Small factories feed screws, caps and similar parts to their machines with bowl and linear vibratory feeders, each shaken by a mains electromagnet. Operators need to change the feed rate during a shift, and the machine must be able to start and stop the feeder. We need a vibratory feeder control unit: a small mains box with an on/off control and one feed setting marked 0 to 10.

It is screwed to a frame beside the feeder, among oil mist and splashes. The installer opens it there to connect the cables, and no loose hardware may fall into the parts. The operator, often in oily gloves, will force the setting past its ends. Accessible metal must be earthed, and the start signal must be safely separated from the mains.

We assemble and test electrical controls, and buy in shaped parts. One person builds each unit with hand tools; we have no equipment for dispensing sealant or potting. We expect to sell 3,000 a year.

| Item | Target or limit |
|---|---|
| Supply | 230 V, 50 Hz |
| Output | adjustable from 50 V or less to 190 V or more; 5 A continuous |
| Feeder strokes | 3,000 or 6,000 a minute, chosen at installation |
| Start | 24 V DC signal; setting reached smoothly in 0.5 to 3 s |
| Size with controls and cable fittings | 90 wide, 220 long, 90 mm high |
| Mass | 1 kg |
| Frame | four tapped M4 holes, 68 x 145 mm; screw heads 8 mm |
| Cable entries | two M16 x 1.5 for 5 to 9 mm power cables; one M12 x 1.5 for a 4 to 6 mm signal cable |
| Cable pull | 40 N |
| Twist against the setting's ends | 0.5 N m |
| Earth path | 0.1 ohm |
| Surroundings | IP54, 0 to 40 °C |
| Works cost | €60, tooling spread over five years |

# The design

**Choosing how to weaken the magnet**

The unit must pass 5 A at 190 V or more, so at least 950 VA. A variable transformer of that rating weighs several kilograms, against a limit of 1 kg. An inverter could set any stroke rate, but the brief asks only for the two rates that 50 Hz gives directly, and its rectifier, storage capacitors and programmed drive would work against the €60 aim.

I choose phase-angle control with a triac. Using both half waves gives 6,000 strokes a minute; using every second one gives 3,000. On full wave, firing at 156° leaves about 230 × √(2(1 − 156/180) + sin 312°/π) = 40 V across a coil. I estimate 210 V at the top. I rate the power path at 6 A for margin. The triac is a 16 A, 800 V type with an insulated tab.

With every second pulse left out, the same firing limit would give only about 210 / √2 = 148 V at the top, short of 190 V. Choosing 3,000 strokes therefore also lets the triac fire earlier, from 65°, which puts about 230 × √(1 − 65/180 + sin 130°/(2π)) = 201 V across a coil. This limit acts on half wave only: on full wave, a pulse begun before 90° would run into the next.

**Getting rid of 11 W in a sealed box**

At roughly 1 V and 6 A the triac loses 6 W. I estimate 11 W for the whole unit. Open vents would let in oil mist, so the case must spread the heat itself. A moulded plastic case would need a separate metal heat sink and its own earth. Aluminium does both jobs.

The top and sides give about 0.043 m². At 12 W/m²K the rise is 11 / (0.043 × 12) = 21 K. The triac lies flat on a pad in the base, with heat paste and a conical spring washer. Its leads bend up through the board. The air round the control circuit will be warmer than the case, so its amplifier is a type rated to 105 °C.

**Fitting the case round the frame's holes**

Lugs outside the case would let the installer mount it closed. With 8 mm heads on a 145 mm pitch, however, lugs at the ends would leave a case at most 137 mm long, or 126 mm inside 5.5 mm end walls. The 112.5 mm board, the wiring space in front of it and the triac behind need about 159 mm in one layer. Lugs along the sides would leave at most 53 mm of width inside, and the same board area would then stretch the unit past 220 mm.

So the mounting screws go inside the outline, in four wells bored to 8.5 mm. The seal passes inside the wells, so the mounting holes never enter the sealed room. The lid screws sit 9 mm further out, which brings the case to 80 x 175 x 57 mm.

All cables leave at one end. Fittings 25 mm long at both ends would make 225 mm, over the limit; at one end they make 200 mm. The two M16 entries are 30 mm apart, with the M12 below and between them. The end wall is about 5.6 mm thick at the large entries, or 3.7 pitches of their thread, so no loose nuts are needed inside. Bought polyamide glands seal and grip the cables.

**Casting the shape instead of cutting it**

The base's bounding block weighs 80 × 175 × 42 mm × 2.7 g/cm³ = 1.6 kg, more than twice the finished unit. Milling it from solid would turn most of it into chips. An extruded tube would need two sealed ends instead of one joint, and the terminals could be reached only from those ends.

Over five years, 15,000 units can carry a pair of dies. Base and lid are pressure die cast in A380, with 1° draft outside and 1.5° inside. The base's side walls are 3.5 mm at the rim and its floor is 3 mm. The lid's openings, the wells and the bosses are cast. The base is then machined from its open side and at the entry wall, the lid from its inside only. Both are powder coated, with threads and contact faces masked.

**A seal that one person can fit**

Without dispensing equipment, the seal is a 2.5 mm closed-cell neoprene foam cord, bought as a glued ring and pressed into a groove in the lid. A rib on the base squeezes it to 1.7 mm, or 32%. Pads at the four screws meet the base and stop further squeeze. If the gap varies by 0.15 mm, the squeeze stays between 26 and 38%.

The screws have a 3 mm waist and stay behind a short thread in the lid, so none can fall into the feeder. Their pattern would let the lid go on turned round, with the switch over the terminals. A post on the base then meets a rib in the lid and holds it 3 mm open.

**Keeping mains, signal and earth apart**

One board carries the circuit, except for the triac and the operator's controls. The isolated 12 V control circuit lies in the middle behind the signal gland, with mains round it and 6 mm of bare laminate between. The board's edge is about 2.7 mm from the side walls, so mains copper stays back from the edge to make 3 mm.

Earth does not pass through the board. The mains and feeder earth cores are clamped straight to bare bosses in the base. The clamp screws aren't captive, but with 6.7 mm in the boss they need only be loosened to admit a core. Paint makes the joint between the halves an unreliable conductor, so a separate lead earths the lid.

**A setting that must survive being forced**

The setting is a sealed potentiometer with a 6 mm round shaft. A grub screw would bear on one point of that shaft. Instead, a slit brass collet is drawn into a cone in the knob by an M3 nut. The pointer can be set at any angle, and no flat is needed.

At 0.25 N m the nut pulls 0.25 / (0.2 × 0.003) = 417 N. With the 9.5° half-angle of the cone and friction of 0.15 to 0.2, that grips with roughly 0.6 N m. The knob is moulded in PA6-GF30. A polyester label carries 41 engraved ticks over 300°; the figures 0 to 10 aren't in the model yet and must be added.

**Sealing an ordinary switch**

A stock two-pole lit rocker, rated 10 A and 6 A inductive, costs less than a sealed switch. A clear silicone cover keeps splashes out and lets the lamp show. The switch's rim presses the cover's lip from 1.0 to 0.75 mm.

The snaps take at most 3 mm. The lid's 2.5 mm top plus the lip would make 3.25 mm, so the lid is thinned to 1.5 mm there.

**Building it**

1. Screw the glands into the base, then fit the triac and the earth saddles.
2. Drop the tested board over the triac's leads, tighten its screws and solder the leads from above.
3. On the lid, fit the label, gasket and O-ring, then the switch with its cover and the potentiometer.
4. Clip the leads in the lid and fit the knob.
5. Stand the lid beside the base, connect the leads, trim the limits, test and close.

**Check against the brief**

- Supply and output: to be tested; from 230 V the estimate is 40 to 210 V on full wave and 28 to 201 V on half wave, with a 6 A power path. Before release a 3,000-stroke feeder must be run at 190 V to check the coil's heat and current, as the earlier firing makes the current peaks grow.
- Strokes: met, 3,000 or 6,000 a minute from half or full wave.
- Start: to be tested; the 24 V input starts a rise estimated at 1.5 s.
- Size: met, 80 x 200 x 77.3 mm over glands and knob.
- Mass: met, 730 g.
- Frame: met, 68 x 145 mm, with 8.5 mm wells for 8 mm heads.
- Cable entries: met, two M16 x 1.5 for 4.5 to 10 mm and one M12 x 1.5 for 3.5 to 7 mm.
- Cable pull: to be tested at 40 N.
- Twist: to be tested; the collet's estimated 0.6 N m leaves little above 0.5, and nothing if friction is 0.2 at the cone but 0.15 at the shaft, and the plastic cone may relax. If it slips, the knob needs a metal cone and a tighter nut. The potentiometer's end stops bear the same twist; their rated strength must be had from its maker.
- Earth path and separation of the start signal: to be tested.
- IP54: to be tested. The weakest place is the switch, where the lip is pinched over a band only 0.8 to 1.0 mm wide. Silicone can swell in mineral oil, so the cover must also be soaked in the plant's oil.
- Temperature: to be tested at 40 °C and full current.
- Works cost: not costed. Analogue control, cast features, the stock switch and the cord gasket serve it, but the sum against €60 is due before dies are ordered.

Two points stay open at the entry wall. Only 2 mm of metal lies above the large threads, and the small gland's hexagon clears its nearer neighbour by only 1.3 mm when their corners meet, which is tight for a spanner. All three glands must be tightened on a mounted unit before release; if the rim cracks or the spanner jams, the base must grow taller and the entries move apart.

design.py (build123d, millimetres) builds the pieces and their assembly, and ends with product, the parts list, where each made piece names the folder of its shop programs. Its other words: bodies: what moves as one, the first standing still; joins: how the copies of a body hold; joints: a tree, each at 0 in the pose drawn; holds_by: the pair that keeps a setting, or hand, or load; flexible: thin and springy; order: each copy with the way it comes from, and how far; show: about six seconds of the product at work; yearly: how many are made in a year; spec: the ratings, loads, sizes and flows of such a product; harnesses: wires and cables with their ends, holds and runs, cut to length.

FILE: design.py
"""Phase-angle control unit for a vibratory feeder: 230 V, 6 A, in a sealed die-cast case."""

from math import asin, cos, degrees, radians, tan

from build123d import *


# Case
WIDTH, LENGTH, HEIGHT, CORNER_R = 80, 175, 57, 6
BASE_H, SEAM_GAP, RIM_CHAMFER, FOOT_R, TOP_R = 42, 0.5, 0.4, 1.5, 0.8
LID_H = HEIGHT - BASE_H
OUTER_DRAFT, INNER_DRAFT, BOSS_DRAFT, ROOT_R = 1, 1.5, 3, 0.8
WALL, END_WALL, FLOOR, LID_WALL, LID_TOP = 3.5, 5.5, 3, 5, 2.5  # the end wall carries three full turns of a gland's thread
LID_SCREW_X, LID_SCREW_Y, LID_SCREW_L = 34, 81.5, 20
SINK_D, SINK_DEPTH, CLEAR_D, PAD_D = 7.8, 3.8, 4.5, 8
WAIST_D, WAIST_L, RETAINER_L = 3, 12, 2.5  # captive screws: the waist passes a short thread in the lid, under which their own thread draws back
WELL_Y, WELL_D, WELL_BORE, WELL_FLOOR = 72.5, 9, 8.5, 16  # wells outside the seal for the installer's M4 screws, heads to 8 across
KEY_X, KEY_W, KEY_L, KEY_H = -8, 3, 3, 3.5  # a post on the back wall, on which a rib of the lid lands if that is put on the wrong way round
COLUMN_CORE_D, COLUMN_CORE_H, LEAD_D, LEAD_DEPTH = 7, 28, 3, 8  # cores that thin the base's corners
LID_CORE_D, LID_CORE_SHIFT = 6.8, 0.6
M3, M3_PITCH, M4, M4_PITCH = 3, 0.5, 4, 0.7
M4_DEPTH, M3_DEPTH, M3_CORE_D = 8.9, 5.8, 2.7  # blind holes, to the end of the full diameter; the M3 is tapped in a cored hole

# Seal: the lid's groove pinches a foam cord, and a rib on the base squeezes it by a third
SEAL_INSET, SEAL_R, SEAL_BESIDE_WELL = 2.5, 4, 5.4
RIB_W, RIB_H, RIB_R, GROOVE_W, CORD_D, CORD_SQUEEZED = 1.4, 1.8, 0.5, 2.5, 2.5, 1.7
GROOVE_TOP = RIB_H + CORD_SQUEEZED

# Board, triac and earth points
BOARD_W, BOARD_FRONT, BOARD_BACK, BOARD_T, BOARD_R, BOARD_HOLE_D = 66, -52.5, 60, 1.6, 2, 4.3
BOARD_SCREWS = [(x, y) for x in (-28, 28) for y in (-36, 55)]
BOSS_D, BOSS_H, SHORT_SCREW_L, POST_D = 8, 11, 8, 4
BASE_EARTH, LID_EARTH, LUG_T, LOCK_WASHER_T = (-16, 72), (8, 30), 0.8, 0.5  # studs of the lid's earth lead
CABLE_EARTHS, SADDLE_T, SADDLE_GAP, SADDLE_LIP = [(x, -59) for x in (-31, 31)], 0.8, 8.6, 2.5  # the mains and feeder cables are earthed straight to the case
TRIAC_AT, TRIAC_PAD_H, TRIAC_PAD_W, TRIAC_PAD_L, TRIAC_PAD_SHIFT = (14, 74), 7.5, 13, 15, -3.5
TRIAC_TAB_T, TRIAC_SCREW_L, CONICAL_WASHER_T, LEAD_HOLE_D = 1.3, 6, 0.6, 1.2  # the washer is drawn pressed flat
TRIAC_LEADS = [(k * 5.08, -18.5) for k in (-1, 0, 1)]  # TO-220, splayed to twice their pitch for creepage, from the screw hole

# P-clips that hold the lid's leads: bore, distance from the bore to the screw, place of the screw, turn
SWITCH_CLIP = dict(d=6, reach=11, at=(-29.5, 54), turn=180)
POT_CLIP = dict(d=4, reach=10, at=(15, -13), turn=-90)
CLIP_W, CLIP_T, CLIP_LEGS, CLIP_BEND, CLIP_HOLE_D = 10, 1.2, 2.6, 1, 4.4
CLIP_Z = HEIGHT - BOSS_H - CLIP_LEGS

# Dial
LABEL_W, LABEL_L, LABEL_Y, LABEL_R = 70.5, 94, -24, 4
LABEL_HOLE_D = 13  # clears the potentiometer's nut, which bears on the lid
LABEL_T, TICK_DEPTH = 0.5, 0.3  # a foil thick enough to engrave
DIAL_Y, DIAL_ZERO, DIAL_SWEEP, DIAL_SETTING = -36.5, 60, 300, 240
TICKS, TICKS_A_STEP, TICK_FROM = 41, 4, 11
LONG_TICK, SHORT_TICK = (6, 0.45), (4, 0.3)  # length, width

# Potentiometer, 16 mm, bush M7 x 0.75, round shaft 6 x 15
POT_D, POT_DEPTH, POT_BUSH_D, POT_BUSH_L, POT_PITCH, SHAFT_D, SHAFT_L = 16.5, 8.5, 7, 7, 0.75, 6, 15
POT_NUT_AF, POT_NUT_H, POT_TAB_X, POT_LUG_PITCH, POT_LUG_REACH, POT_LUG_Z = 10, 2.5, 7.8, 5, 17.5, -3.5
POT_HOLE_D, POT_PAD_D, POT_PAD_H, TAB_HOLE_D, TAB_HOLE_DEPTH = 7.3, 22, 1, 3, 1.8
O_RING_CORD, O_RING_SEAT_D, O_RING_SEAT_H = 1.5, 11, 1.15
POT_Z = HEIGHT - LID_TOP - POT_PAD_H

# Knob and collet
KNOB_Z, KNOB_H, SKIRT_D, SKIRT_H, GRIP_D, GRIP_TOP_D = 58, 19.3, 20.2, 3.3, 14.8, 13.4
MOUTH_D, POINTER_R, POINTER_W, FLUTES, FLUTE_D, FLUTE_DEPTH, KNOB_R = 9.7, 12, 3.5, 12, 5, 0.2, 0.5
SKIRT_ROOM, NUT_ROOM = (17.4, 1.6), (12.4, 2.5)  # diameter, height
WEB_Z, WEB_T, WEB_HOLE_D = 13.2, 2, 3.4
COLLET_Z, COLLET_D, COLLET_L, COLLET_BORE_L, CONE_D, CONE_L = 3, 7, 9.3, 7.8, 8, 3
COLLET_BORE, STEM_L, STEM_CHAMFER, SLIT_W, SLIT_L, WASHER_T = 6.05, 6, 0.4, 1, 7, 0.5  # the jaws slide onto the shaft, and the nut draws them tight

# Rocker switch 21 x 24 in its standard cut-out, tabs 4.8 x 0.8, and its splash cover
SWITCH_Y, CUT_OUT = 55, (22, 19.4)  # the switch asks for 0.2 more than 19.2 where lid and lip are over 1.5 thick
CUT_OUT_R, SWITCH_PANEL = 0.4, 1.5  # the lid is thinned here, as the snaps take 3 at most
BEZEL, BEZEL_T, SWITCH_BODY, SWITCH_DEPTH, ROCKER_TILT = (24, 21), 2, (21.7, 18.9), 12.5, 10
SWITCH_TABS = [(x, y) for y in (-7, 0) for x in (-5.5, 5.5)]
FRAME, FRAME_H, FRAME_R = (31, 26), 3, 3.5
DOME, DOME_H, DOME_R, DOME_LEAN, PANEL = (27, 23), 8.3, 2.5, 12, (20, 15)
COVER_WALL, COVER_LIP, LIP_SQUEEZED = 0.8, 1, 0.75  # the lip hugs the switch's body, and the rim presses it on the lid
SWITCH_Z = HEIGHT + LIP_SQUEEZED

# Cable glands M16 x 1.5 and M12 x 1.5: thread, spanner size, height, mouth, sleeve's bore
LARGE = dict(d=16, af=19, h=25, mouth=10.6, bore=6.4)
SMALL = dict(d=12, af=15, h=21, mouth=7.4, bore=4.2)
LARGE_AT, SMALL_AT = [(-19, 32), (11, 32)], (-5.5, 16.5)
GLAND_PITCH, GLAND_THREAD_L, GLAND_HEX_H, GLAND_NUT_Z, GLAND_FINGERS, GLAND_RING_SEAT = 1.5, 8, 4.5, 6.5, 14, 0.8
GLAND_NUT_TURNS = [-16, 3]

UP = (Align.CENTER, Align.CENTER, Align.MIN)
DOWN = (Align.CENTER, Align.CENTER, Align.MAX)
LID_SCREWS = [(i * LID_SCREW_X, j * LID_SCREW_Y) for i in (-1, 1) for j in (-1, 1)]
WELLS = [(i * LID_SCREW_X, j * WELL_Y) for i in (-1, 1) for j in (-1, 1)]
LID_BOSSES = [LID_EARTH, SWITCH_CLIP["at"], POT_CLIP["at"]]


def entry(x, z):
    """The place of a gland on the drafted front wall, z pointing out."""
    return Location((x, -LENGTH / 2 + (BASE_H - z) * tan(radians(OUTER_DRAFT)), z), (90 + OUTER_DRAFT, 0, 0))


def clip_place(reach, at, turn, **_):
    """The place of a P-clip under its boss in the lid; the leads run along its y."""
    return Location((*at, CLIP_Z), (0, 0, turn)) * Pos(X=-reach)


def seal_outline(inset, end_inset=None):
    """An outline that lies inset from the case's sides and passes inside its corner columns."""
    grow = SEAL_INSET - inset
    x, y = WIDTH / 2 - inset, LENGTH / 2 - (end_inset or inset)
    column_x, column_y = LID_SCREW_X - SEAL_BESIDE_WELL + grow, WELL_Y - SEAL_BESIDE_WELL + grow
    with BuildSketch() as outline:
        Rectangle(2 * x, 2 * column_y)
        Rectangle(2 * column_x, 2 * y)
        fillet([v for v in outline.vertices() if abs(v.X) > column_x + 1 or abs(v.Y) > column_y + 1], SEAL_R + grow)
        fillet([v for v in outline.vertices() if abs(abs(v.X) - column_x) + abs(abs(v.Y) - column_y) < 0.01], SEAL_R - grow)
    return outline.sketch


def seal_band(width, height):
    """A drafted band along the seal, standing on z = 0: the base's rib and the lid's groove."""
    with BuildPart() as band:
        extrude(seal_outline(SEAL_INSET - width / 2), height, taper=BOSS_DRAFT)
        extrude(seal_outline(SEAL_INSET + width / 2 - height * tan(radians(BOSS_DRAFT))).moved(Pos(Z=height)), -height, taper=BOSS_DRAFT, mode=Mode.SUBTRACT)
        fillet(band.faces().sort_by(Axis.Z)[-1].edges(), RIB_R)
    return band.part


def wall_boss(x, y):
    """The outline of a boss at x, y that runs out into the nearer side wall."""
    return SlotCenterPoint((x / abs(x) * WIDTH / 2, y), (x, y), BOSS_D)


def blind_hole(d, depth):
    """A tapped blind hole with its drill point, from z = 0 downward."""
    with BuildPart() as hole:
        with BuildSketch(Plane.XZ):
            Polygon((0, 0), (0, -depth - 0.15 * d), (0.4 * d, -depth), (d / 2, -depth), (d / 2, 0), align=None)
        revolve(axis=Axis.Z)
    return hole.part


def base_outside():
    with BuildPart() as body:
        with BuildSketch(Plane.XY.offset(BASE_H)):
            RectangleRounded(WIDTH, LENGTH, CORNER_R)
        extrude(amount=-BASE_H, taper=OUTER_DRAFT)
        fillet(body.faces().sort_by(Axis.Z)[0].edges(), FOOT_R)
        chamfer(body.faces().sort_by(Axis.Z)[-1].edges(), RIM_CHAMFER)
        with BuildSketch(), Locations(LID_SCREWS):
            Circle(COLUMN_CORE_D / 2)
        extrude(amount=COLUMN_CORE_H, taper=INNER_DRAFT, mode=Mode.SUBTRACT)
    return body.part


def base_casting(pad_stock=0):
    with BuildPart() as room:
        with BuildSketch(Plane.XY.offset(BASE_H)):
            add(seal_outline(WALL, END_WALL))
        extrude(amount=FLOOR - BASE_H, taper=INNER_DRAFT)
        with BuildSketch(Plane.XY.offset(BOSS_H)):
            with Locations(*BOARD_SCREWS, BASE_EARTH):
                Circle(BOSS_D / 2)
            with Locations((0, BOARD_FRONT)):  # post under the terminals
                Circle(POST_D / 2)
            add([wall_boss(*p) for p in CABLE_EARTHS])
        extrude(amount=-BOSS_H, taper=-BOSS_DRAFT, mode=Mode.SUBTRACT)
        with BuildSketch(Plane.XY.offset(TRIAC_PAD_H + pad_stock)), Locations((TRIAC_AT[0], TRIAC_AT[1] + TRIAC_PAD_SHIFT)):
            RectangleRounded(TRIAC_PAD_W, TRIAC_PAD_L, 2)
        extrude(amount=-TRIAC_PAD_H, taper=-BOSS_DRAFT, mode=Mode.SUBTRACT)
        fillet(room.faces().sort_by(Axis.Z)[0].edges(), ROOT_R)
    with BuildPart() as casting:
        add(base_outside())
        add(room.part, mode=Mode.SUBTRACT)
        with Locations((0, 0, BASE_H)):
            add(seal_band(RIB_W, RIB_H))
        with BuildSketch(Plane.XY.offset(BASE_H + KEY_H)), Locations((KEY_X, LENGTH / 2 - END_WALL)):
            RectangleRounded(KEY_W, KEY_L, 1, align=(Align.CENTER, Align.MAX))
        extrude(amount=FLOOR / 2 - BASE_H - KEY_H, taper=-INNER_DRAFT)
        with BuildSketch(Plane.XY.offset(TRIAC_PAD_H + pad_stock)), Locations(TRIAC_AT):
            Circle(M3_CORE_D / 2)
        extrude(amount=-M3_DEPTH - pad_stock, taper=INNER_DRAFT, mode=Mode.SUBTRACT)
        with BuildSketch(Plane.XY.offset(BASE_H)), Locations(WELLS):
            Circle(WELL_D / 2)
        extrude(amount=WELL_FLOOR - BASE_H, taper=INNER_DRAFT, mode=Mode.SUBTRACT)
        with BuildSketch(), Locations(WELLS):
            Circle(CLEAR_D / 2)
        extrude(amount=WELL_FLOOR, taper=-INNER_DRAFT, mode=Mode.SUBTRACT)
        with BuildSketch(Plane.XY.offset(BASE_H)), Locations(LID_SCREWS):
            Circle(LEAD_D / 2)
        extrude(amount=-LEAD_DEPTH, taper=INNER_DRAFT, mode=Mode.SUBTRACT)
    return casting.part


def make_base():
    with BuildPart() as base:
        add(base_casting())
        with Locations([(*p, BASE_H) for p in LID_SCREWS]):
            Cylinder(M4 / 2, BASE_H - COLUMN_CORE_H, align=DOWN, mode=Mode.SUBTRACT)
        with Locations([(*p, WELL_FLOOR) for p in WELLS]):
            Cylinder(WELL_BORE / 2, BASE_H - WELL_FLOOR, align=UP, mode=Mode.SUBTRACT)
        with Locations([(*p, BOSS_H) for p in (*BOARD_SCREWS, BASE_EARTH, *CABLE_EARTHS)]):
            add(blind_hole(M4, M4_DEPTH), mode=Mode.SUBTRACT)
        with Locations((*TRIAC_AT, TRIAC_PAD_H)):
            Cylinder(M3 / 2, M3_DEPTH, align=DOWN, mode=Mode.SUBTRACT)
        for size, places in ((LARGE, LARGE_AT), (SMALL, [SMALL_AT])):
            with Locations([entry(*p) for p in places]):
                Cylinder(size["d"] / 2, GLAND_THREAD_L, align=DOWN, mode=Mode.SUBTRACT)
    return base.part


def lid_outside():
    with BuildPart() as body:
        with BuildSketch(Plane.XY.offset(SEAM_GAP)):
            RectangleRounded(WIDTH, LENGTH, CORNER_R)
        extrude(amount=LID_H - SEAM_GAP, taper=OUTER_DRAFT)
        fillet(body.faces().sort_by(Axis.Z)[-1].edges(), TOP_R)
        with BuildSketch(Plane.XY.offset(LID_H)), Locations(LID_SCREWS):
            Circle(SINK_D / 2)
        extrude(amount=-SINK_DEPTH, taper=INNER_DRAFT, mode=Mode.SUBTRACT)
    return body.part


def lid_casting():
    ceiling = LID_H - LID_TOP
    with BuildPart() as room:
        with BuildSketch(Plane.XY.offset(SEAM_GAP)):
            add(seal_outline(LID_WALL))
        extrude(amount=ceiling - SEAM_GAP, taper=INNER_DRAFT)
        with BuildSketch(Plane.XY.offset(LID_H - BOSS_H)):
            with Locations(LID_EARTH, POT_CLIP["at"]):
                Circle(BOSS_D / 2)
            add(wall_boss(*SWITCH_CLIP["at"]))
        extrude(amount=BOSS_H, taper=-BOSS_DRAFT, mode=Mode.SUBTRACT)
        with BuildSketch(Plane.XY.offset(SEAM_GAP)), Locations((-KEY_X, END_WALL - LENGTH / 2)):
            RectangleRounded(KEY_W, 2 * KEY_L, 1)
        extrude(amount=LID_H, taper=-BOSS_DRAFT, mode=Mode.SUBTRACT)
        fillet(room.faces().sort_by(Axis.Z)[-1].edges(), ROOT_R)
        with BuildSketch(Plane.XY.offset(ceiling - POT_PAD_H)), Locations((0, DIAL_Y)):
            Circle(POT_PAD_D / 2)
        extrude(amount=POT_PAD_H, taper=-45, mode=Mode.SUBTRACT)
        with BuildSketch(Plane.XY.offset(ceiling)), Locations((0, SWITCH_Y)):
            RectangleRounded(*FRAME, FRAME_R)
        extrude(amount=LID_TOP - SWITCH_PANEL, taper=45)
    with BuildPart() as casting:
        add(lid_outside())
        add(room.part, mode=Mode.SUBTRACT)
        with Locations((0, 0, SEAM_GAP)):
            add(seal_band(GROOVE_W, GROOVE_TOP - SEAM_GAP), mode=Mode.SUBTRACT)
        with BuildSketch(Plane.XY.offset(SEAM_GAP)), GridLocations(2 * (LID_SCREW_X + LID_CORE_SHIFT), 2 * (WELL_Y + LID_CORE_SHIFT), 2, 2):
            Circle(LID_CORE_D / 2)
        extrude(amount=ceiling - SEAM_GAP, taper=BOSS_DRAFT, mode=Mode.SUBTRACT)
        with BuildSketch(Plane.XY.offset(SEAM_GAP)), Locations(LID_SCREWS):  # pads that meet the base and limit the squeeze
            Circle(PAD_D / 2)
        extrude(amount=-SEAM_GAP, taper=BOSS_DRAFT)
        with BuildSketch(Plane.XY.offset(LID_H - SINK_DEPTH - RETAINER_L)), Locations(LID_SCREWS):
            Circle(CLEAR_D / 2)
        extrude(amount=SINK_DEPTH + RETAINER_L - LID_H, taper=-INNER_DRAFT, mode=Mode.SUBTRACT)
        with BuildSketch(Plane.XY.offset(LID_H)):
            with Locations((0, DIAL_Y)):
                Circle(POT_HOLE_D / 2)
            with Locations((0, SWITCH_Y)):
                RectangleRounded(*CUT_OUT, CUT_OUT_R)
        extrude(amount=-LID_TOP - POT_PAD_H, taper=-BOSS_DRAFT, mode=Mode.SUBTRACT)
        with BuildSketch(Plane.XY.offset(POT_Z - BASE_H)), Locations((-POT_TAB_X, DIAL_Y)):
            Circle(TAB_HOLE_D / 2)
        extrude(amount=TAB_HOLE_DEPTH, taper=BOSS_DRAFT, mode=Mode.SUBTRACT)
    return casting.part


def make_lid():
    with BuildPart() as lid:
        add(lid_casting())
        with Locations(LID_SCREWS):
            Cylinder(M4 / 2, LID_H, align=UP, mode=Mode.SUBTRACT)
        with Locations((0, DIAL_Y, POT_Z - BASE_H)):
            Cylinder(O_RING_SEAT_D / 2, O_RING_SEAT_H, align=UP, mode=Mode.SUBTRACT)
        with Locations([Location((*p, LID_H - BOSS_H), (180, 0, 0)) for p in LID_BOSSES]):
            add(blind_hole(M4, M4_DEPTH), mode=Mode.SUBTRACT)
    return lid.part


def dial_ticks():
    """Angle, length and width of each tick, clockwise from 0 to 10."""
    return [(DIAL_ZERO - k * DIAL_SWEEP / (TICKS - 1), *(SHORT_TICK if k % TICKS_A_STEP else LONG_TICK)) for k in range(TICKS)]


def make_label():
    with BuildPart() as label:
        with BuildSketch():
            with Locations((0, LABEL_Y - DIAL_Y)):
                RectangleRounded(LABEL_W, LABEL_L, LABEL_R)
            Circle(LABEL_HOLE_D / 2, mode=Mode.SUBTRACT)
        extrude(amount=LABEL_T)
        with BuildSketch(Plane.XY.offset(LABEL_T)):
            for angle, length, width in dial_ticks():
                with PolarLocations(TICK_FROM + length / 2, 1, angle):
                    Rectangle(length, width)
        extrude(amount=-TICK_DEPTH, mode=Mode.SUBTRACT)
    return label.part


def knob_outside():
    lean = tan(radians(OUTER_DRAFT))
    with BuildPart() as flute:
        for grip_d, z in ((GRIP_D, SKIRT_H), (GRIP_TOP_D, KNOB_H)):
            with BuildSketch(Plane.XY.offset(z)), Locations((grip_d / 2 + FLUTE_D / 2 - FLUTE_DEPTH, 0)):
                Circle(FLUTE_D / 2)
        loft()
    with BuildPart() as body:
        with BuildSketch(Plane.XZ) as section:
            Polygon((0, 0), (SKIRT_D / 2, 0), (SKIRT_D / 2 - SKIRT_H * lean, SKIRT_H), (GRIP_D / 2, SKIRT_H), (GRIP_TOP_D / 2, KNOB_H),
                    (MOUTH_D / 2, KNOB_H), (MOUTH_D / 2 - 0.1, WEB_Z + WEB_T), (0, WEB_Z + WEB_T), align=None)
            corners = [(SKIRT_D / 2, SKIRT_H), (GRIP_D / 2, SKIRT_H), (MOUTH_D / 2, WEB_Z + WEB_T)]
            fillet([section.vertices().sort_by_distance(corner)[0] for corner in corners], KNOB_R)
        revolve(axis=Axis.Z)
        for x, width, height in ((SKIRT_D / 2 - 0.5, POINTER_W, SKIRT_H - 0.5), (POINTER_R, 0.6, 0.8)):  # pointer
            with BuildSketch(Plane.YZ.offset(x)):
                Rectangle(width, height, align=(Align.CENTER, Align.MIN))
        loft()
        with PolarLocations(0, FLUTES, 180 / FLUTES):
            add(flute.part, mode=Mode.SUBTRACT)
    return body.part


def make_knob():
    (skirt_d, skirt_h), (nut_d, nut_h) = SKIRT_ROOM, NUT_ROOM
    with BuildPart() as room:
        with BuildSketch(Plane.XZ) as section:  # room for the potentiometer's nut, the collet's cone and its stem
            Polygon((0, 0), (skirt_d / 2, 0), (skirt_d / 2 - 0.1, skirt_h), (nut_d / 2, skirt_h), (nut_d / 2 - 0.1, nut_h), (CONE_D / 2 + 0.1, nut_h),
                    (CONE_D / 2, COLLET_Z), ((CONE_D + 3 * COLLET_D) / 8, COLLET_Z + 0.75 * CONE_L), (COLLET_D / 2 + 0.1, WEB_Z),
                    (WEB_HOLE_D / 2 + 0.05, WEB_Z), (WEB_HOLE_D / 2, WEB_Z + WEB_T), (0, WEB_Z + WEB_T), align=None)
            corners = [(skirt_d / 2, skirt_h), (nut_d / 2, nut_h), (COLLET_D / 2, WEB_Z)]
            fillet([section.vertices().sort_by_distance(corner)[0] for corner in corners], KNOB_R)
        revolve(axis=Axis.Z)
    with BuildPart() as knob:
        add(knob_outside())
        add(room.part, mode=Mode.SUBTRACT)
    return knob.part


def make_collet():
    with BuildPart() as collet:
        with BuildSketch(Plane.XZ) as section:
            Polygon((COLLET_BORE / 2, 0), (CONE_D / 2, 0), (COLLET_D / 2, CONE_L), (COLLET_D / 2, COLLET_L), (M3 / 2, COLLET_L), (M3 / 2, COLLET_L + STEM_L),
                    (0, COLLET_L + STEM_L), (0, COLLET_BORE_L), (COLLET_BORE / 2, COLLET_BORE_L), align=None)
            chamfer(section.vertices().group_by(Axis.Y)[-1].sort_by(Axis.X)[-1], STEM_CHAMFER)
        revolve(axis=Axis.Z)
        with BuildSketch():
            Rectangle(2 * CONE_D, SLIT_W)
            Rectangle(SLIT_W, 2 * CONE_D)
        extrude(amount=SLIT_L, mode=Mode.SUBTRACT)
    return collet.part


def cover_outside():
    with BuildPart() as body:
        with BuildSketch():
            RectangleRounded(*FRAME, FRAME_R)
        extrude(amount=FRAME_H, taper=BOSS_DRAFT)
        fillet(body.faces().sort_by(Axis.Z)[-1].edges(), 1)
        with BuildSketch(Plane.XY.offset(FRAME_H)):
            RectangleRounded(*DOME, FRAME_R)
        extrude(amount=DOME_H - FRAME_H, taper=DOME_LEAN)
        fillet(body.faces().sort_by(Axis.Z)[-1].edges(), DOME_R - 1)
        with BuildSketch(Plane.XY.offset(DOME_H)):  # the thin panel that the finger presses
            RectangleRounded(*PANEL, 0.5)
        extrude(amount=-0.2, mode=Mode.SUBTRACT)
    return body.part


def make_cover():
    with BuildPart() as room:
        with BuildSketch(Plane.XY.offset(FRAME_H)):
            RectangleRounded(DOME[0] - 2 * COVER_WALL, DOME[1] - 2 * COVER_WALL, FRAME_R - COVER_WALL)
        extrude(amount=DOME_H - FRAME_H - COVER_WALL, taper=DOME_LEAN)
        fillet(room.faces().sort_by(Axis.Z)[-1].edges(), DOME_R - 1 - COVER_WALL)
        extrude(room.faces().sort_by(Axis.Z)[0], FRAME_H - COVER_LIP)
        with BuildSketch():
            RectangleRounded(*SWITCH_BODY, CUT_OUT_R)
        extrude(amount=COVER_LIP)
    with BuildPart() as cover:
        add(cover_outside())
        add(room.part, mode=Mode.SUBTRACT)
    return cover.part


def make_board():
    with BuildPart() as board:
        with BuildSketch():
            with Locations((0, (BOARD_FRONT + BOARD_BACK) / 2)):
                RectangleRounded(BOARD_W, BOARD_BACK - BOARD_FRONT, BOARD_R)
            with Locations(BOARD_SCREWS):
                Circle(BOARD_HOLE_D / 2, mode=Mode.SUBTRACT)
            with Locations(TRIAC_AT), Locations(TRIAC_LEADS):
                Circle(LEAD_HOLE_D / 2, mode=Mode.SUBTRACT)
        extrude(amount=BOARD_T)
    return board.part


# Bought parts

def make_gasket():
    path = seal_outline(SEAL_INSET).wire()
    with BuildPart() as gasket:
        with BuildSketch(Plane(origin=path @ 0, z_dir=path % 0)):
            Circle(CORD_D / 2)
        sweep(path=path)
    return gasket.part


def make_triac():
    """TO-220 lying on its insulated tab, the leads bent up through the board."""
    with BuildPart() as triac:
        with Locations((0, -5.1)):
            Box(10.2, 15.8, TRIAC_TAB_T, align=UP)
        with Locations((0, -8.4)):
            Box(10.2, 9.2, 4.5, align=UP)
        Hole(1.9)
        for x, y in TRIAC_LEADS:
            way = [(x / 2, -13), (x / 2, -14.5), (x, y + 1.2), (x, y)]
            with BuildSketch(Plane.XY.offset(2.4)):
                Polygon(*[(u - 0.4, v) for u, v in way], *[(u + 0.4, v) for u, v in way[::-1]], align=None)
            extrude(amount=0.5)
            with Locations((x, y, 2.4)):
                Box(0.8, 0.5, BOSS_H + BOARD_T - TRIAC_PAD_H - 1.4, align=UP)
    return triac.part


def make_switch_housing():
    end, panel = CUT_OUT[1] / 2, SWITCH_PANEL + LIP_SQUEEZED
    with BuildPart() as housing:
        with BuildSketch():
            RectangleRounded(*BEZEL, 1)
        extrude(amount=BEZEL_T)
        chamfer(housing.faces().sort_by(Axis.Z)[-1].edges(), 0.5)
        Box(*SWITCH_BODY, SWITCH_DEPTH, align=DOWN)
        with BuildSketch(Plane.YZ):  # snap wedges, drawn as they sit behind this lid; as sold they slope to take any panel
            Polygon((end - 0.3, -panel), (end + 0.5, -panel), (end - 0.3, -8), align=None)
            mirror(about=Plane.YZ)
        extrude(amount=4.8, both=True)
        with Locations((0, 0, -4.6)):  # well for the rocker
            Box(20.3, 16.9, 7, align=UP, mode=Mode.SUBTRACT)
        with Locations((0, 0, BEZEL_T / 2)):
            Cylinder(0.65, 21.2, rotation=(0, 90, 0), mode=Mode.SUBTRACT)
        with Locations([(*p, -SWITCH_DEPTH) for p in SWITCH_TABS]):
            Box(4.8, 0.8, 7.5, align=DOWN)
    return housing.part


def make_switch_rocker():
    r, dip = 8.3, 1.3
    rise = dip + r * tan(radians(ROCKER_TILT))
    with BuildPart() as rocker:
        with BuildSketch(Plane.YZ):
            Circle(r)
            Polygon((0, dip), (-r, rise), (-r, -2), (r, -2), (r, rise), align=None, mode=Mode.INTERSECT)
        extrude(amount=10, both=True)
        Cylinder(0.6, 21.1, rotation=(0, 90, 0))
    return rocker.part


def make_pot_body():
    with BuildPart() as body:
        Cylinder(POT_D / 2, POT_DEPTH, align=DOWN)
        fillet(body.edges().sort_by(Axis.Z)[0], 0.8)
        with Locations((0, 6.25, POT_LUG_Z + 0.25)):  # the track's board, with the lugs riveted on
            Box(14, 12.5, 1.4, align=UP)
        with Locations((0, POT_LUG_REACH / 2, POT_LUG_Z)), GridLocations(POT_LUG_PITCH, 0, 3, 1):
            Box(2.2, POT_LUG_REACH, 0.5)
        Cylinder(POT_BUSH_D / 2, POT_BUSH_L, align=UP)
        with Locations((-POT_TAB_X, 0, 0.5)):  # tab against turning
            Box(0.9, 2.4, 2)
        with Locations((0, 0, -1.5)):
            Cylinder(SHAFT_D / 2 + 0.06, 2 * POT_BUSH_L, align=UP, mode=Mode.SUBTRACT)
    return body.part


def make_pot_shaft():
    with BuildPart() as shaft:
        with Locations((0, 0, SHAFT_L)):
            Cylinder(SHAFT_D / 2, SHAFT_L + 1.4, align=DOWN)
        chamfer(shaft.edges().sort_by(Axis.Z)[-1], 0.5)
    return shaft.part


def make_pot_nut():
    with BuildPart() as nut:
        Cylinder(POT_NUT_AF / 2 + 0.8, WASHER_T, align=UP)
        with BuildSketch():
            RegularPolygon(POT_NUT_AF / 2, 6, major_radius=False)
        extrude(amount=POT_NUT_H)
        Hole(POT_BUSH_D / 2)
    return nut.part


def make_o_ring():
    with BuildPart() as ring:
        Torus((POT_BUSH_D + O_RING_CORD) / 2, O_RING_CORD / 2)
    return ring.part


def make_gland_body(d, af, h, mouth, bore):
    root, tip = h - 10, h - 1.5
    with BuildPart() as fingers:
        with BuildSketch(Plane.XZ):
            Polygon((d / 2 - 2.2, root), (d / 2 - 1, root), (mouth / 2 - 0.1, tip), (bore / 2 + 0.9, tip), align=None)
        revolve(axis=Axis.Z)
        with BuildSketch(Plane.XY.offset(root + 1)), PolarLocations(mouth / 2, GLAND_FINGERS):
            Rectangle(0.7 * d, 0.45, rotation=-45)
        extrude(amount=h, mode=Mode.SUBTRACT)
    with BuildPart() as body:
        with BuildSketch():
            RegularPolygon(af / 2, 6, major_radius=False)
            Circle(0.565 * af, mode=Mode.INTERSECT)
        extrude(amount=GLAND_HEX_H)
        Cylinder(af / 2 - 0.2, GLAND_RING_SEAT, align=UP, mode=Mode.SUBTRACT)
        with Locations((0, 0, -GLAND_THREAD_L + 1)):
            Cylinder(d / 2, root + GLAND_THREAD_L - 1, align=UP)
        chamfer(body.edges().sort_by(Axis.Z)[0], 0.7)
        Hole(d / 2 - 2.2)
        add(fingers.part)
    return body.part


def make_gland_sleeve(d, af, h, mouth, bore):
    root, tip = h - 10, h - 1.5
    with BuildPart() as sleeve:
        with BuildSketch(Plane.XZ):
            Polygon((d / 2 - 3, 0), (d / 2 - 2.2, 0), (d / 2 - 2.2, root), (bore / 2 + 0.9, tip), (bore / 2, tip), (d / 2 - 3, root), align=None)
        revolve(axis=Axis.Z)
    return sleeve.part


def make_gland_ring(d, af, **_):
    with BuildPart() as ring:
        Cylinder(af / 2 - 0.4, 1, align=UP)
        Hole(d / 2)
    return ring.part


def make_gland_nut(d, af, h, mouth, bore):
    shoulder = h - 0.45 * af
    with BuildPart() as nut:
        with BuildSketch(Plane.XY.offset(GLAND_NUT_Z)):
            RegularPolygon(af / 2, 6, major_radius=False)
            Circle(0.565 * af, mode=Mode.INTERSECT)
            with PolarLocations(af / 2, 6, 30), GridLocations(0, 1, 1, af // 2):  # grip ribs on the flats
                Rectangle(0.5, 0.4, mode=Mode.SUBTRACT)
        extrude(amount=shoulder - GLAND_NUT_Z)
        with BuildSketch(Plane.XZ) as dome:
            Polygon((0, shoulder), (af / 2 - 0.25, shoulder), (af / 2 - 0.25, h), (0, h), align=None)
            fillet(dome.vertices().sort_by_distance((af, h))[0], 0.2 * af)
        revolve(axis=Axis.Z)
        with BuildSketch(Plane.XZ):  # thread, and the cone that closes the fingers
            Polygon((0, 0), (d / 2, 0), (d / 2, h - 10), (d / 2 - 1, h - 10), (mouth / 2, h - 1.5), (mouth / 2, h), (0, h), align=None)
        revolve(axis=Axis.Z, mode=Mode.SUBTRACT)
    return nut.part


def make_screw(d, length, head_d, head_h):
    with BuildPart() as screw:
        Cylinder(head_d / 2, head_h, align=UP)
        fillet(screw.edges().sort_by(Axis.Z)[-1], head_h / 3)
        Cylinder(d / 2, length, align=DOWN)
        chamfer(screw.edges().sort_by(Axis.Z)[0], d / 8)
        with BuildSketch(Plane.XZ):  # cross recess
            Polygon((-0.55 * d, head_h), (-0.15 * d, 0.2 * head_h), (0.15 * d, 0.2 * head_h), (0.55 * d, head_h), align=None)
        slot = extrude(amount=d / 9, both=True, mode=Mode.SUBTRACT)
        add(slot, rotation=(0, 0, 90), mode=Mode.SUBTRACT)
    return screw.part


def make_lid_screw():
    with BuildPart() as screw:
        add(make_screw(M4, LID_SCREW_L, 7, 2.6))
        with BuildSketch():
            Circle(M4)
            Circle(WAIST_D / 2, mode=Mode.SUBTRACT)
        extrude(amount=-WAIST_L, mode=Mode.SUBTRACT)
    return screw.part


def make_saddle():
    """Its lips straddle the boss, so that it doesn't turn and the core stays under it."""
    with BuildPart() as saddle:
        with Locations((0, 0, SADDLE_T)):
            Box(BOSS_D, SADDLE_GAP + 2 * SADDLE_T, SADDLE_T + SADDLE_LIP, align=DOWN)
        fillet(saddle.edges().filter_by(Axis.X).group_by(Axis.Z)[-1], SADDLE_T)
        Box(BOSS_D, SADDLE_GAP, SADDLE_LIP, align=DOWN, mode=Mode.SUBTRACT)
        Hole(2.15)
    return saddle.part


def make_clip(d, reach, **_):
    r, bend, end = (d + CLIP_T) / 2, CLIP_BEND + CLIP_T / 2, reach + CLIP_W / 2  # to the middle of the band
    centre_z, leg_z = d / 2 + CLIP_T, CLIP_LEGS - CLIP_T / 2
    fall = asin((centre_z - leg_z - bend) / (r + bend))
    bend_x = (r + bend) * cos(fall)
    with BuildPart() as clip:
        with BuildLine(Plane.XZ) as path:
            Line((end, CLIP_T / 2), (0, CLIP_T / 2))
            CenterArc((0, centre_z), r, -90, -270 - degrees(fall))
            CenterArc((bend_x, leg_z + bend), bend, 180 - degrees(fall), 90 + degrees(fall))
            Line((bend_x, leg_z), (end, leg_z))
        with BuildSketch(Plane(origin=(end, 0, CLIP_T / 2), x_dir=(0, 1, 0), z_dir=(-1, 0, 0))):
            Rectangle(CLIP_W, CLIP_T)
        sweep(path=path.line)
        with Locations((reach, 0)):
            Hole(CLIP_HOLE_D / 2)
        fillet(clip.edges().filter_by(Axis.Z).group_by(Axis.X)[-1], 0.4 * CLIP_W)
    return clip.part


def make_lock_washer():
    with BuildPart() as washer:
        with BuildSketch():
            Circle(4)
            Circle(2.15, mode=Mode.SUBTRACT)
            with PolarLocations(4, 11):
                Rectangle(2, 0.5, mode=Mode.SUBTRACT)
        extrude(amount=LOCK_WASHER_T)
    return washer.part


def make_washer(thickness):
    with BuildPart() as washer:
        Cylinder(3.5, thickness, align=UP)
        Hole(1.6)
    return washer.part


def make_nut():
    with BuildPart() as nut:
        with BuildSketch():
            RegularPolygon(2.75, 6, major_radius=False)
        extrude(amount=2.4)
        Hole(M3 / 2)
    return nut.part


if __name__ == "__main__":
    knob_at = Location((0, DIAL_Y, KNOB_Z), (0, 0, DIAL_ZERO - DIAL_SETTING))
    earth_points = [Pos(*BASE_EARTH, BOSS_H), Location((*LID_EARTH, HEIGHT - BOSS_H), (180, 0, 0))]
    cable_earths = [Pos(*p, BOSS_H) for p in CABLE_EARTHS]
    large_at, small_at = [entry(*p) for p in LARGE_AT], entry(*SMALL_AT)
    lid_screw, short_screw = make_lid_screw(), make_screw(M4, SHORT_SCREW_L, 8, 3.1)
    gland_body, gland_nut = make_gland_body(**LARGE), make_gland_nut(**LARGE)
    assembly = Compound(children=[
        Pos() * make_base(),  # Base-1
        Pos(Z=BASE_H) * make_lid(),  # Lid-1
        Pos(Z=BASE_H + GROOVE_TOP - CORD_D / 2) * make_gasket(),  # Gasket-1
        *[Pos(*p, HEIGHT - SINK_DEPTH) * lid_screw for p in LID_SCREWS],  # Lid screw
        Pos(0, DIAL_Y, HEIGHT) * make_label(),  # Dial label-1
        knob_at * make_knob(),  # Knob-1
        knob_at * Pos(Z=COLLET_Z) * make_collet(),  # Collet-1
        knob_at * Pos(Z=WEB_Z + WEB_T) * make_washer(WASHER_T),  # Washer-1
        knob_at * Pos(Z=WEB_Z + WEB_T + WASHER_T) * make_nut(),  # Collet nut-1
        Pos(0, DIAL_Y, POT_Z) * make_pot_body(),  # Potentiometer-1
        Pos(0, DIAL_Y, POT_Z) * make_pot_shaft(),  # Potentiometer shaft-1
        Pos(0, DIAL_Y, HEIGHT) * make_pot_nut(),  # Potentiometer nut-1
        Pos(0, DIAL_Y, POT_Z + O_RING_SEAT_H / 2) * make_o_ring(),  # O-ring-1
        Pos(0, SWITCH_Y, HEIGHT) * make_cover(),  # Splash cover-1
        Pos(0, SWITCH_Y, SWITCH_Z) * make_switch_housing(),  # Mains switch-1
        Location((0, SWITCH_Y, SWITCH_Z + BEZEL_T / 2), (-ROCKER_TILT, 0, 0)) * make_switch_rocker(),  # Lit rocker-1
        *[at * gland_body for at in large_at],  # Large gland
        *[at * Rot(Z=turn) * gland_nut for at, turn in zip(large_at, GLAND_NUT_TURNS)],  # Large gland nut
        *[at * make_gland_sleeve(**LARGE) for at in large_at],  # Large gland sleeve
        *[at * make_gland_ring(**LARGE) for at in large_at],  # Large gland seal
        small_at * make_gland_body(**SMALL),  # Small gland-1
        small_at * make_gland_nut(**SMALL),  # Small gland nut-1
        small_at * make_gland_sleeve(**SMALL),  # Small gland sleeve-1
        small_at * make_gland_ring(**SMALL),  # Small gland seal-1
        Pos(Z=BOSS_H) * make_board(),  # Board-1
        *[Pos(*p, BOSS_H + BOARD_T) * short_screw for p in BOARD_SCREWS],  # Board screw
        Pos(*TRIAC_AT, TRIAC_PAD_H) * make_triac(),  # Triac-1
        Pos(*TRIAC_AT, TRIAC_PAD_H + TRIAC_TAB_T) * make_washer(CONICAL_WASHER_T),  # Conical washer-1
        Pos(*TRIAC_AT, TRIAC_PAD_H + TRIAC_TAB_T + CONICAL_WASHER_T) * make_screw(M3, TRIAC_SCREW_L, 5.6, 2.4),  # Triac screw-1
        *[at * make_lock_washer() for at in earth_points + [at * Pos(Z=SADDLE_T) for at in cable_earths]],  # Toothed washer
        *[at * make_saddle() for at in cable_earths],  # Earth saddle
        *[at * Pos(Z=LOCK_WASHER_T + SADDLE_T) * short_screw for at in cable_earths],  # Saddle screw
        *[at * Pos(Z=LUG_T + LOCK_WASHER_T) * short_screw for at in earth_points],  # Earth screw
        clip_place(**SWITCH_CLIP) * make_clip(**SWITCH_CLIP),  # Switch lead clip-1
        clip_place(**POT_CLIP) * make_clip(**POT_CLIP),  # Set point lead clip-1
        *[Location((*clip["at"], CLIP_Z), (180, 0, 0)) * short_screw for clip in (SWITCH_CLIP, POT_CLIP)],  # Clip screw
    ])


def thread(male, d, pitch, start, end):
    return [{"male": male, "d": d, "pitch": pitch, "from": [0, 0, start], "to": [0, 0, end]}]


def gland_pieces(name, size, cables):
    unit = {"bought": f"ribbed dome cable gland M{size['d']} x 1.5 for a tapped wall, cable {cables} mm, polyamide, IP68"}
    grey, black = {"material": "PA6", "finish": "#b9bec6 plastic"}, {"material": "rubber NBR", "finish": "black rubber"}
    return {name: {**unit, **grey, "threads": thread(True, size["d"], GLAND_PITCH, 0, 1 - GLAND_THREAD_L)},
            f"{name} nut": {**unit, **grey}, f"{name} sleeve": {**unit, **black}, f"{name} seal": {**unit, **black}}


def clip_piece(d, **_):
    return {"bought": f"nylon P-clip {d} mm, {CLIP_W} wide, M4, black", "material": "PA6", "finish": "black plastic", "grams": 0.6, "flexible": True}


def held(name, clip, along):
    return {"clip": {"by": name, "at": list((clip_place(**clip) * Pos(Z=clip["d"] / 2 + CLIP_T)).position), "along": along}}


def copies(name, count):
    return [f"{name}-{k + 1}" for k in range(count)]


def put(names, way, travel):
    return {"put": names, "from": way, "travel": travel}


BLUE = "#2556c0 paint"
POT = "rotary potentiometer 16 mm, 10k linear, round shaft 15, M7, shaft sealed to IP65"
SWITCH = "lit rocker switch 21 x 24, cut-out 19.2 x 22, 2-pole, 10 A (6 A inductive), 230 V"
ABOVE, BELOW, FRONT = [0, 0, 1], [0, 0, -1], [0, -1, -tan(radians(OUTER_DRAFT))]
GLANDS = [[f"{size} gland{part}-{k}" for part in ("", " seal", " sleeve", " nut")] for size, k in (("Large", 1), ("Large", 2), ("Small", 1))]
SWITCH_WIRES = [("L_FUSED", "brown"), ("N", "blue"), ("L_ON", "black"), ("N_ON", "blue")]
POT_WIRES = [("POT_LO", "black"), ("WIPER", "yellow"), ("POT_HI", "red")]
TAB_Z, EARTH_WIRE = SWITCH_Z - SWITCH_DEPTH, "1 mm2 green-yellow"

harnesses = [  # wired and clipped in the lid, then plugged into the board; each is long enough to stand the lid on its edge, left of the base
    {"name": "Switch leads", "after": "Potentiometer nut-1",
     "ends": {"board": {"board": "Board-1", "ref": "J4"},
              "switch": {"on": "Mains switch-1", "by": "spade 4.8", "at": [0, SWITCH_Y + SWITCH_TABS[0][1] / 2, TAB_Z], "out": BELOW, "row": [1, 0, 0],
                         "pins": {str(k + 1): [x, SWITCH_Y + y, TAB_Z] for k, (x, y) in enumerate(SWITCH_TABS)}}},
     "holds": held("Switch lead clip-1", SWITCH_CLIP, [0, 1, 0]),
     "runs": [{"via": ["board", 90, [-22, 2, 45], [-9, 6, 47], [-6, 22, 46], [-16, 36, 47], "clip", 64, [-16, 72, 42], [-8, 71, 28], [-2, 60, 24], "switch"], "cover": "ties"}],
     "wires": [[net, f"board.{2 * k + 1}", f"switch.{k + 1}", f"1 mm2 {colour}", 6] for k, (net, colour) in enumerate(SWITCH_WIRES)]},
    {"name": "Set point leads", "after": "Potentiometer nut-1",
     "ends": {"board": {"board": "Board-1", "ref": "J6"},
              "pot": {"on": "Potentiometer-1", "by": "solder", "at": [0, DIAL_Y + POT_LUG_REACH, POT_Z + POT_LUG_Z], "out": [0, 1, 0],
                      "row": [-1, 0, 0], "pitch": POT_LUG_PITCH}},  # lug 1, the track's anticlockwise end, lies on the side of the dial's 0
     "holds": held("Set point lead clip-1", POT_CLIP, [-1, 0, 0]),
     "runs": [{"via": ["board", 120, [16, -22, 34], [14, -46, 35], [24, -50, 44], [27, -30, 49], [27, -9, 48], "clip", 24, "pot"], "cover": "sleeve"}],
     "wires": [[net, f"board.{k + 1}", f"pot.{k + 1}", f"0.25 mm2 {colour}", 0.001] for k, (net, colour) in enumerate(POT_WIRES)]},
    {"name": "Earth lead", "after": "Toothed washer-1",
     "ends": {"base": {"on": "Toothed washer-1", "by": "ring M4", "at": [*BASE_EARTH, BOSS_H + LOCK_WASHER_T], "out": [1, 0, 0], "row": ABOVE},
              "lid": {"on": "Toothed washer-2", "by": "ring M4", "at": [*LID_EARTH, HEIGHT - BOSS_H - LOCK_WASHER_T], "out": [0, -1, 0], "row": BELOW}},
     "runs": [["base", 130, [8, 72, 20], [18, 63, 28], [21, 42, 39], [22, 14, 42], [15, 5, 43], "lid"]],
     "wires": [["PE", "base.1", "lid.1", EARTH_WIRE]]},
]

product = {
    "name": "Vibratory feeder control unit",
    "yearly": 3000,
    "pieces": {
        "Base": {"folder": "base", "material": "aluminium A380", "finish": BLUE},
        "Lid": {"folder": "lid", "material": "aluminium A380", "finish": BLUE},
        "Gasket": {"bought": "closed-cell neoprene foam cord 2.5, cut to length and glued to a ring", "material": "foam", "finish": "black rubber", "grams": 1},
        "Dial label": {"folder": "label", "material": "polyester film", "finish": "white plastic"},
        "Knob": {"folder": "knob", "material": "PA6-GF30", "finish": "#2e2d34 plastic"},
        "Collet": {"folder": "collet", "material": "brass C360", "finish": "brass", "flexible": True},
        "Splash cover": {"folder": "cover", "material": "silicone", "finish": "clear"},
        "Board": {"folder": "board", "material": "FR4", "finish": "green"},
        "Triac": {"bought": "triac BTA16-800BW, TO-220, insulated tab, 16 A 800 V", "material": "epoxy", "finish": "black plastic", "grams": 2.3},
        "Mains switch": {"bought": SWITCH, "material": "PA66", "finish": "black plastic", "grams": 5.2},
        "Lit rocker": {"bought": SWITCH, "material": "PC", "finish": "red plastic", "grams": 1.8},
        "Potentiometer": {"bought": POT, "material": "zinc steel", "finish": "zinc steel", "grams": 7, "threads": thread(True, POT_BUSH_D, POT_PITCH, 1, POT_BUSH_L)},
        "Potentiometer shaft": {"bought": POT, "material": "aluminium", "finish": "aluminium", "grams": 1.3},
        "Potentiometer nut": {"bought": POT, "material": "nickel brass", "finish": "nickel", "grams": 1, "threads": thread(False, POT_BUSH_D, POT_PITCH, 0, POT_NUT_H)},
        "O-ring": {"bought": "ORING 7x1.5"},
        **gland_pieces("Large gland", LARGE, "4.5 to 10"),
        **gland_pieces("Small gland", SMALL, "3.5 to 7"),
        "Lid screw": {"bought": "captive cheese head screw M4x20, waisted, thread 8 long, cross recess, A2", "material": "stainless steel 304", "finish": "stainless steel", "threads": thread(True, M4, M4_PITCH, -WAIST_L, -LID_SCREW_L)},
        "Board screw": {"bought": "ISO7045 M4x8"},
        "Earth screw": {"bought": "ISO7045 M4x8"},
        "Saddle screw": {"bought": "ISO7045 M4x8"},
        "Clip screw": {"bought": "ISO7045 M4x8"},
        "Triac screw": {"bought": "ISO7045 M3x6"},
        "Conical washer": {"bought": "conical spring washer DIN 6796 3, 3.2 x 7 x 0.6", "material": "spring steel", "finish": "zinc steel"},
        "Earth saddle": {"bought": "earth clamp saddle M4, for cores to 2.5 mm2", "material": "stainless steel 304", "finish": "stainless steel"},
        "Switch lead clip": clip_piece(**SWITCH_CLIP),
        "Set point lead clip": clip_piece(**POT_CLIP),
        "Toothed washer": {"bought": "toothed lock washer DIN 6798 A 4.3", "material": "spring steel", "finish": "zinc steel"},
        "Washer": {"bought": "ISO7089 M3"},
        "Collet nut": {"bought": "ISO4032 M3", "finish": "blackened steel"},
    },
    "bodies": {"case": ["Base-1"], "knob": ["Knob-1", "Collet-1", "Washer-1", "Collet nut-1", "Potentiometer shaft-1"], "rocker": ["Lit rocker-1"]},
    "joins": [["Dial label-1", "Lid-1", "glue"], ["Mains switch-1", "Lid-1", "snap"], ["Triac-1", "Board-1", "solder"],
              ["Collet-1", "Potentiometer shaft-1", "clamp"]],  # holds 0.6 N m with its nut at 0.25 N m
    "joints": [
        {"name": "feed rate", "type": "hinge", "on": "case", "moves": "knob", "at": [0, DIAL_Y, POT_Z], "axis": BELOW,
         "range": [-DIAL_SETTING, DIAL_SWEEP - DIAL_SETTING], "holds_by": ["Potentiometer shaft-1", "Potentiometer-1"]},
        {"name": "power", "type": "hinge", "on": "case", "moves": "rocker", "at": [0, SWITCH_Y, SWITCH_Z + BEZEL_T / 2], "axis": [1, 0, 0],
         "range": [0, 2 * ROCKER_TILT], "holds_by": ["Lit rocker-1", "Mains switch-1"]},
    ],
    "harnesses": harnesses,
    "order": [
        {"put": ["Base-1"]},
        *[put(gland, FRONT, 15) for gland in GLANDS],
        put(["Triac-1"], ABOVE, 45),  # it lies on heat paste, which is not drawn
        put(["Conical washer-1", *copies("Earth saddle", 2)], ABOVE, 45),
        put(["Triac screw-1", "Toothed washer-3", "Toothed washer-4"], ABOVE, 45),
        put(["Board-1"], ABOVE, 45),  # it drops over the triac's leads, which are soldered from above once all screws are tight
        put([*copies("Board screw", 4), *copies("Saddle screw", 2)], ABOVE, 45),
        put(["Toothed washer-1"], ABOVE, 45),
        put(["Earth screw-1"], ABOVE, 45),
        {"group": "switch", "steps": [{"put": ["Mains switch-1", "Lit rocker-1"]}, put(["Splash cover-1"], ABOVE, 10)]},
        {"group": "knob", "steps": [{"put": ["Knob-1"]}, put(["Collet-1"], BELOW, 20), put(["Washer-1"], ABOVE, 10), put(["Collet nut-1"], ABOVE, 10)]},
        {"group": "lid", "steps": [
            {"put": ["Lid-1"]},
            put(["Dial label-1"], ABOVE, 10),
            put(["Gasket-1", "O-ring-1", "Toothed washer-2"], BELOW, 20),
            put(["@switch"], ABOVE, 25),
            put(["Potentiometer-1", "Potentiometer shaft-1"], BELOW, 30),
            put(["Switch lead clip-1", "Set point lead clip-1"], BELOW, 15),
            put(["Potentiometer nut-1"], ABOVE, 15),
            put(copies("Clip screw", 2), BELOW, 15),
            put(["@knob"], ABOVE, 15),
            put(["Earth screw-2"], BELOW, 15)]},  # tightened on its lug once the lid lies beside the base
        put(["@lid"], ABOVE, 45),
        put(copies("Lid screw", 4), ABOVE, 30),  # screwed through the lid's short threads, and on into the base
    ],
    "show": [
        {"move": {"feed rate": -DIAL_SETTING}, "seconds": 1.5},
        {"move": {"power": 2 * ROCKER_TILT}, "seconds": 0.5},
        {"light": True, "seconds": 0.5},
        {"move": {"feed rate": DIAL_SWEEP - DIAL_SETTING}, "seconds": 2.5},
        {"move": {"feed rate": 0}, "seconds": 1},
    ],
    "spec": {
        "size": [WIDTH, LENGTH + LARGE["h"], KNOB_Z + KNOB_H], "grams": 730, "volts": 230,
        "watts": 1380,  # volt-amperes passed on to the feeder at 6 A; the unit itself loses about 11 W
        "ip": 54,  # once the installer's cables fill the glands, or a blanking pin one that isn't used
        "mates": [["Base-1", "M16x1.5"], ["Base-1", "M12x1.5"], ["Base-1", f"holes {2 * LID_SCREW_X} x {2 * WELL_Y:g}"]],
        "work": [{"drive": "feed rate", "by": "finger", "out": "feed rate", "travel": DIAL_SWEEP, "newtons": 20}],
        "loads": [{"joint": "feed rate", "newton_metres": 0.59}, {"on": "Large gland-1", "newtons": 50, "way": FRONT}],
    },
}
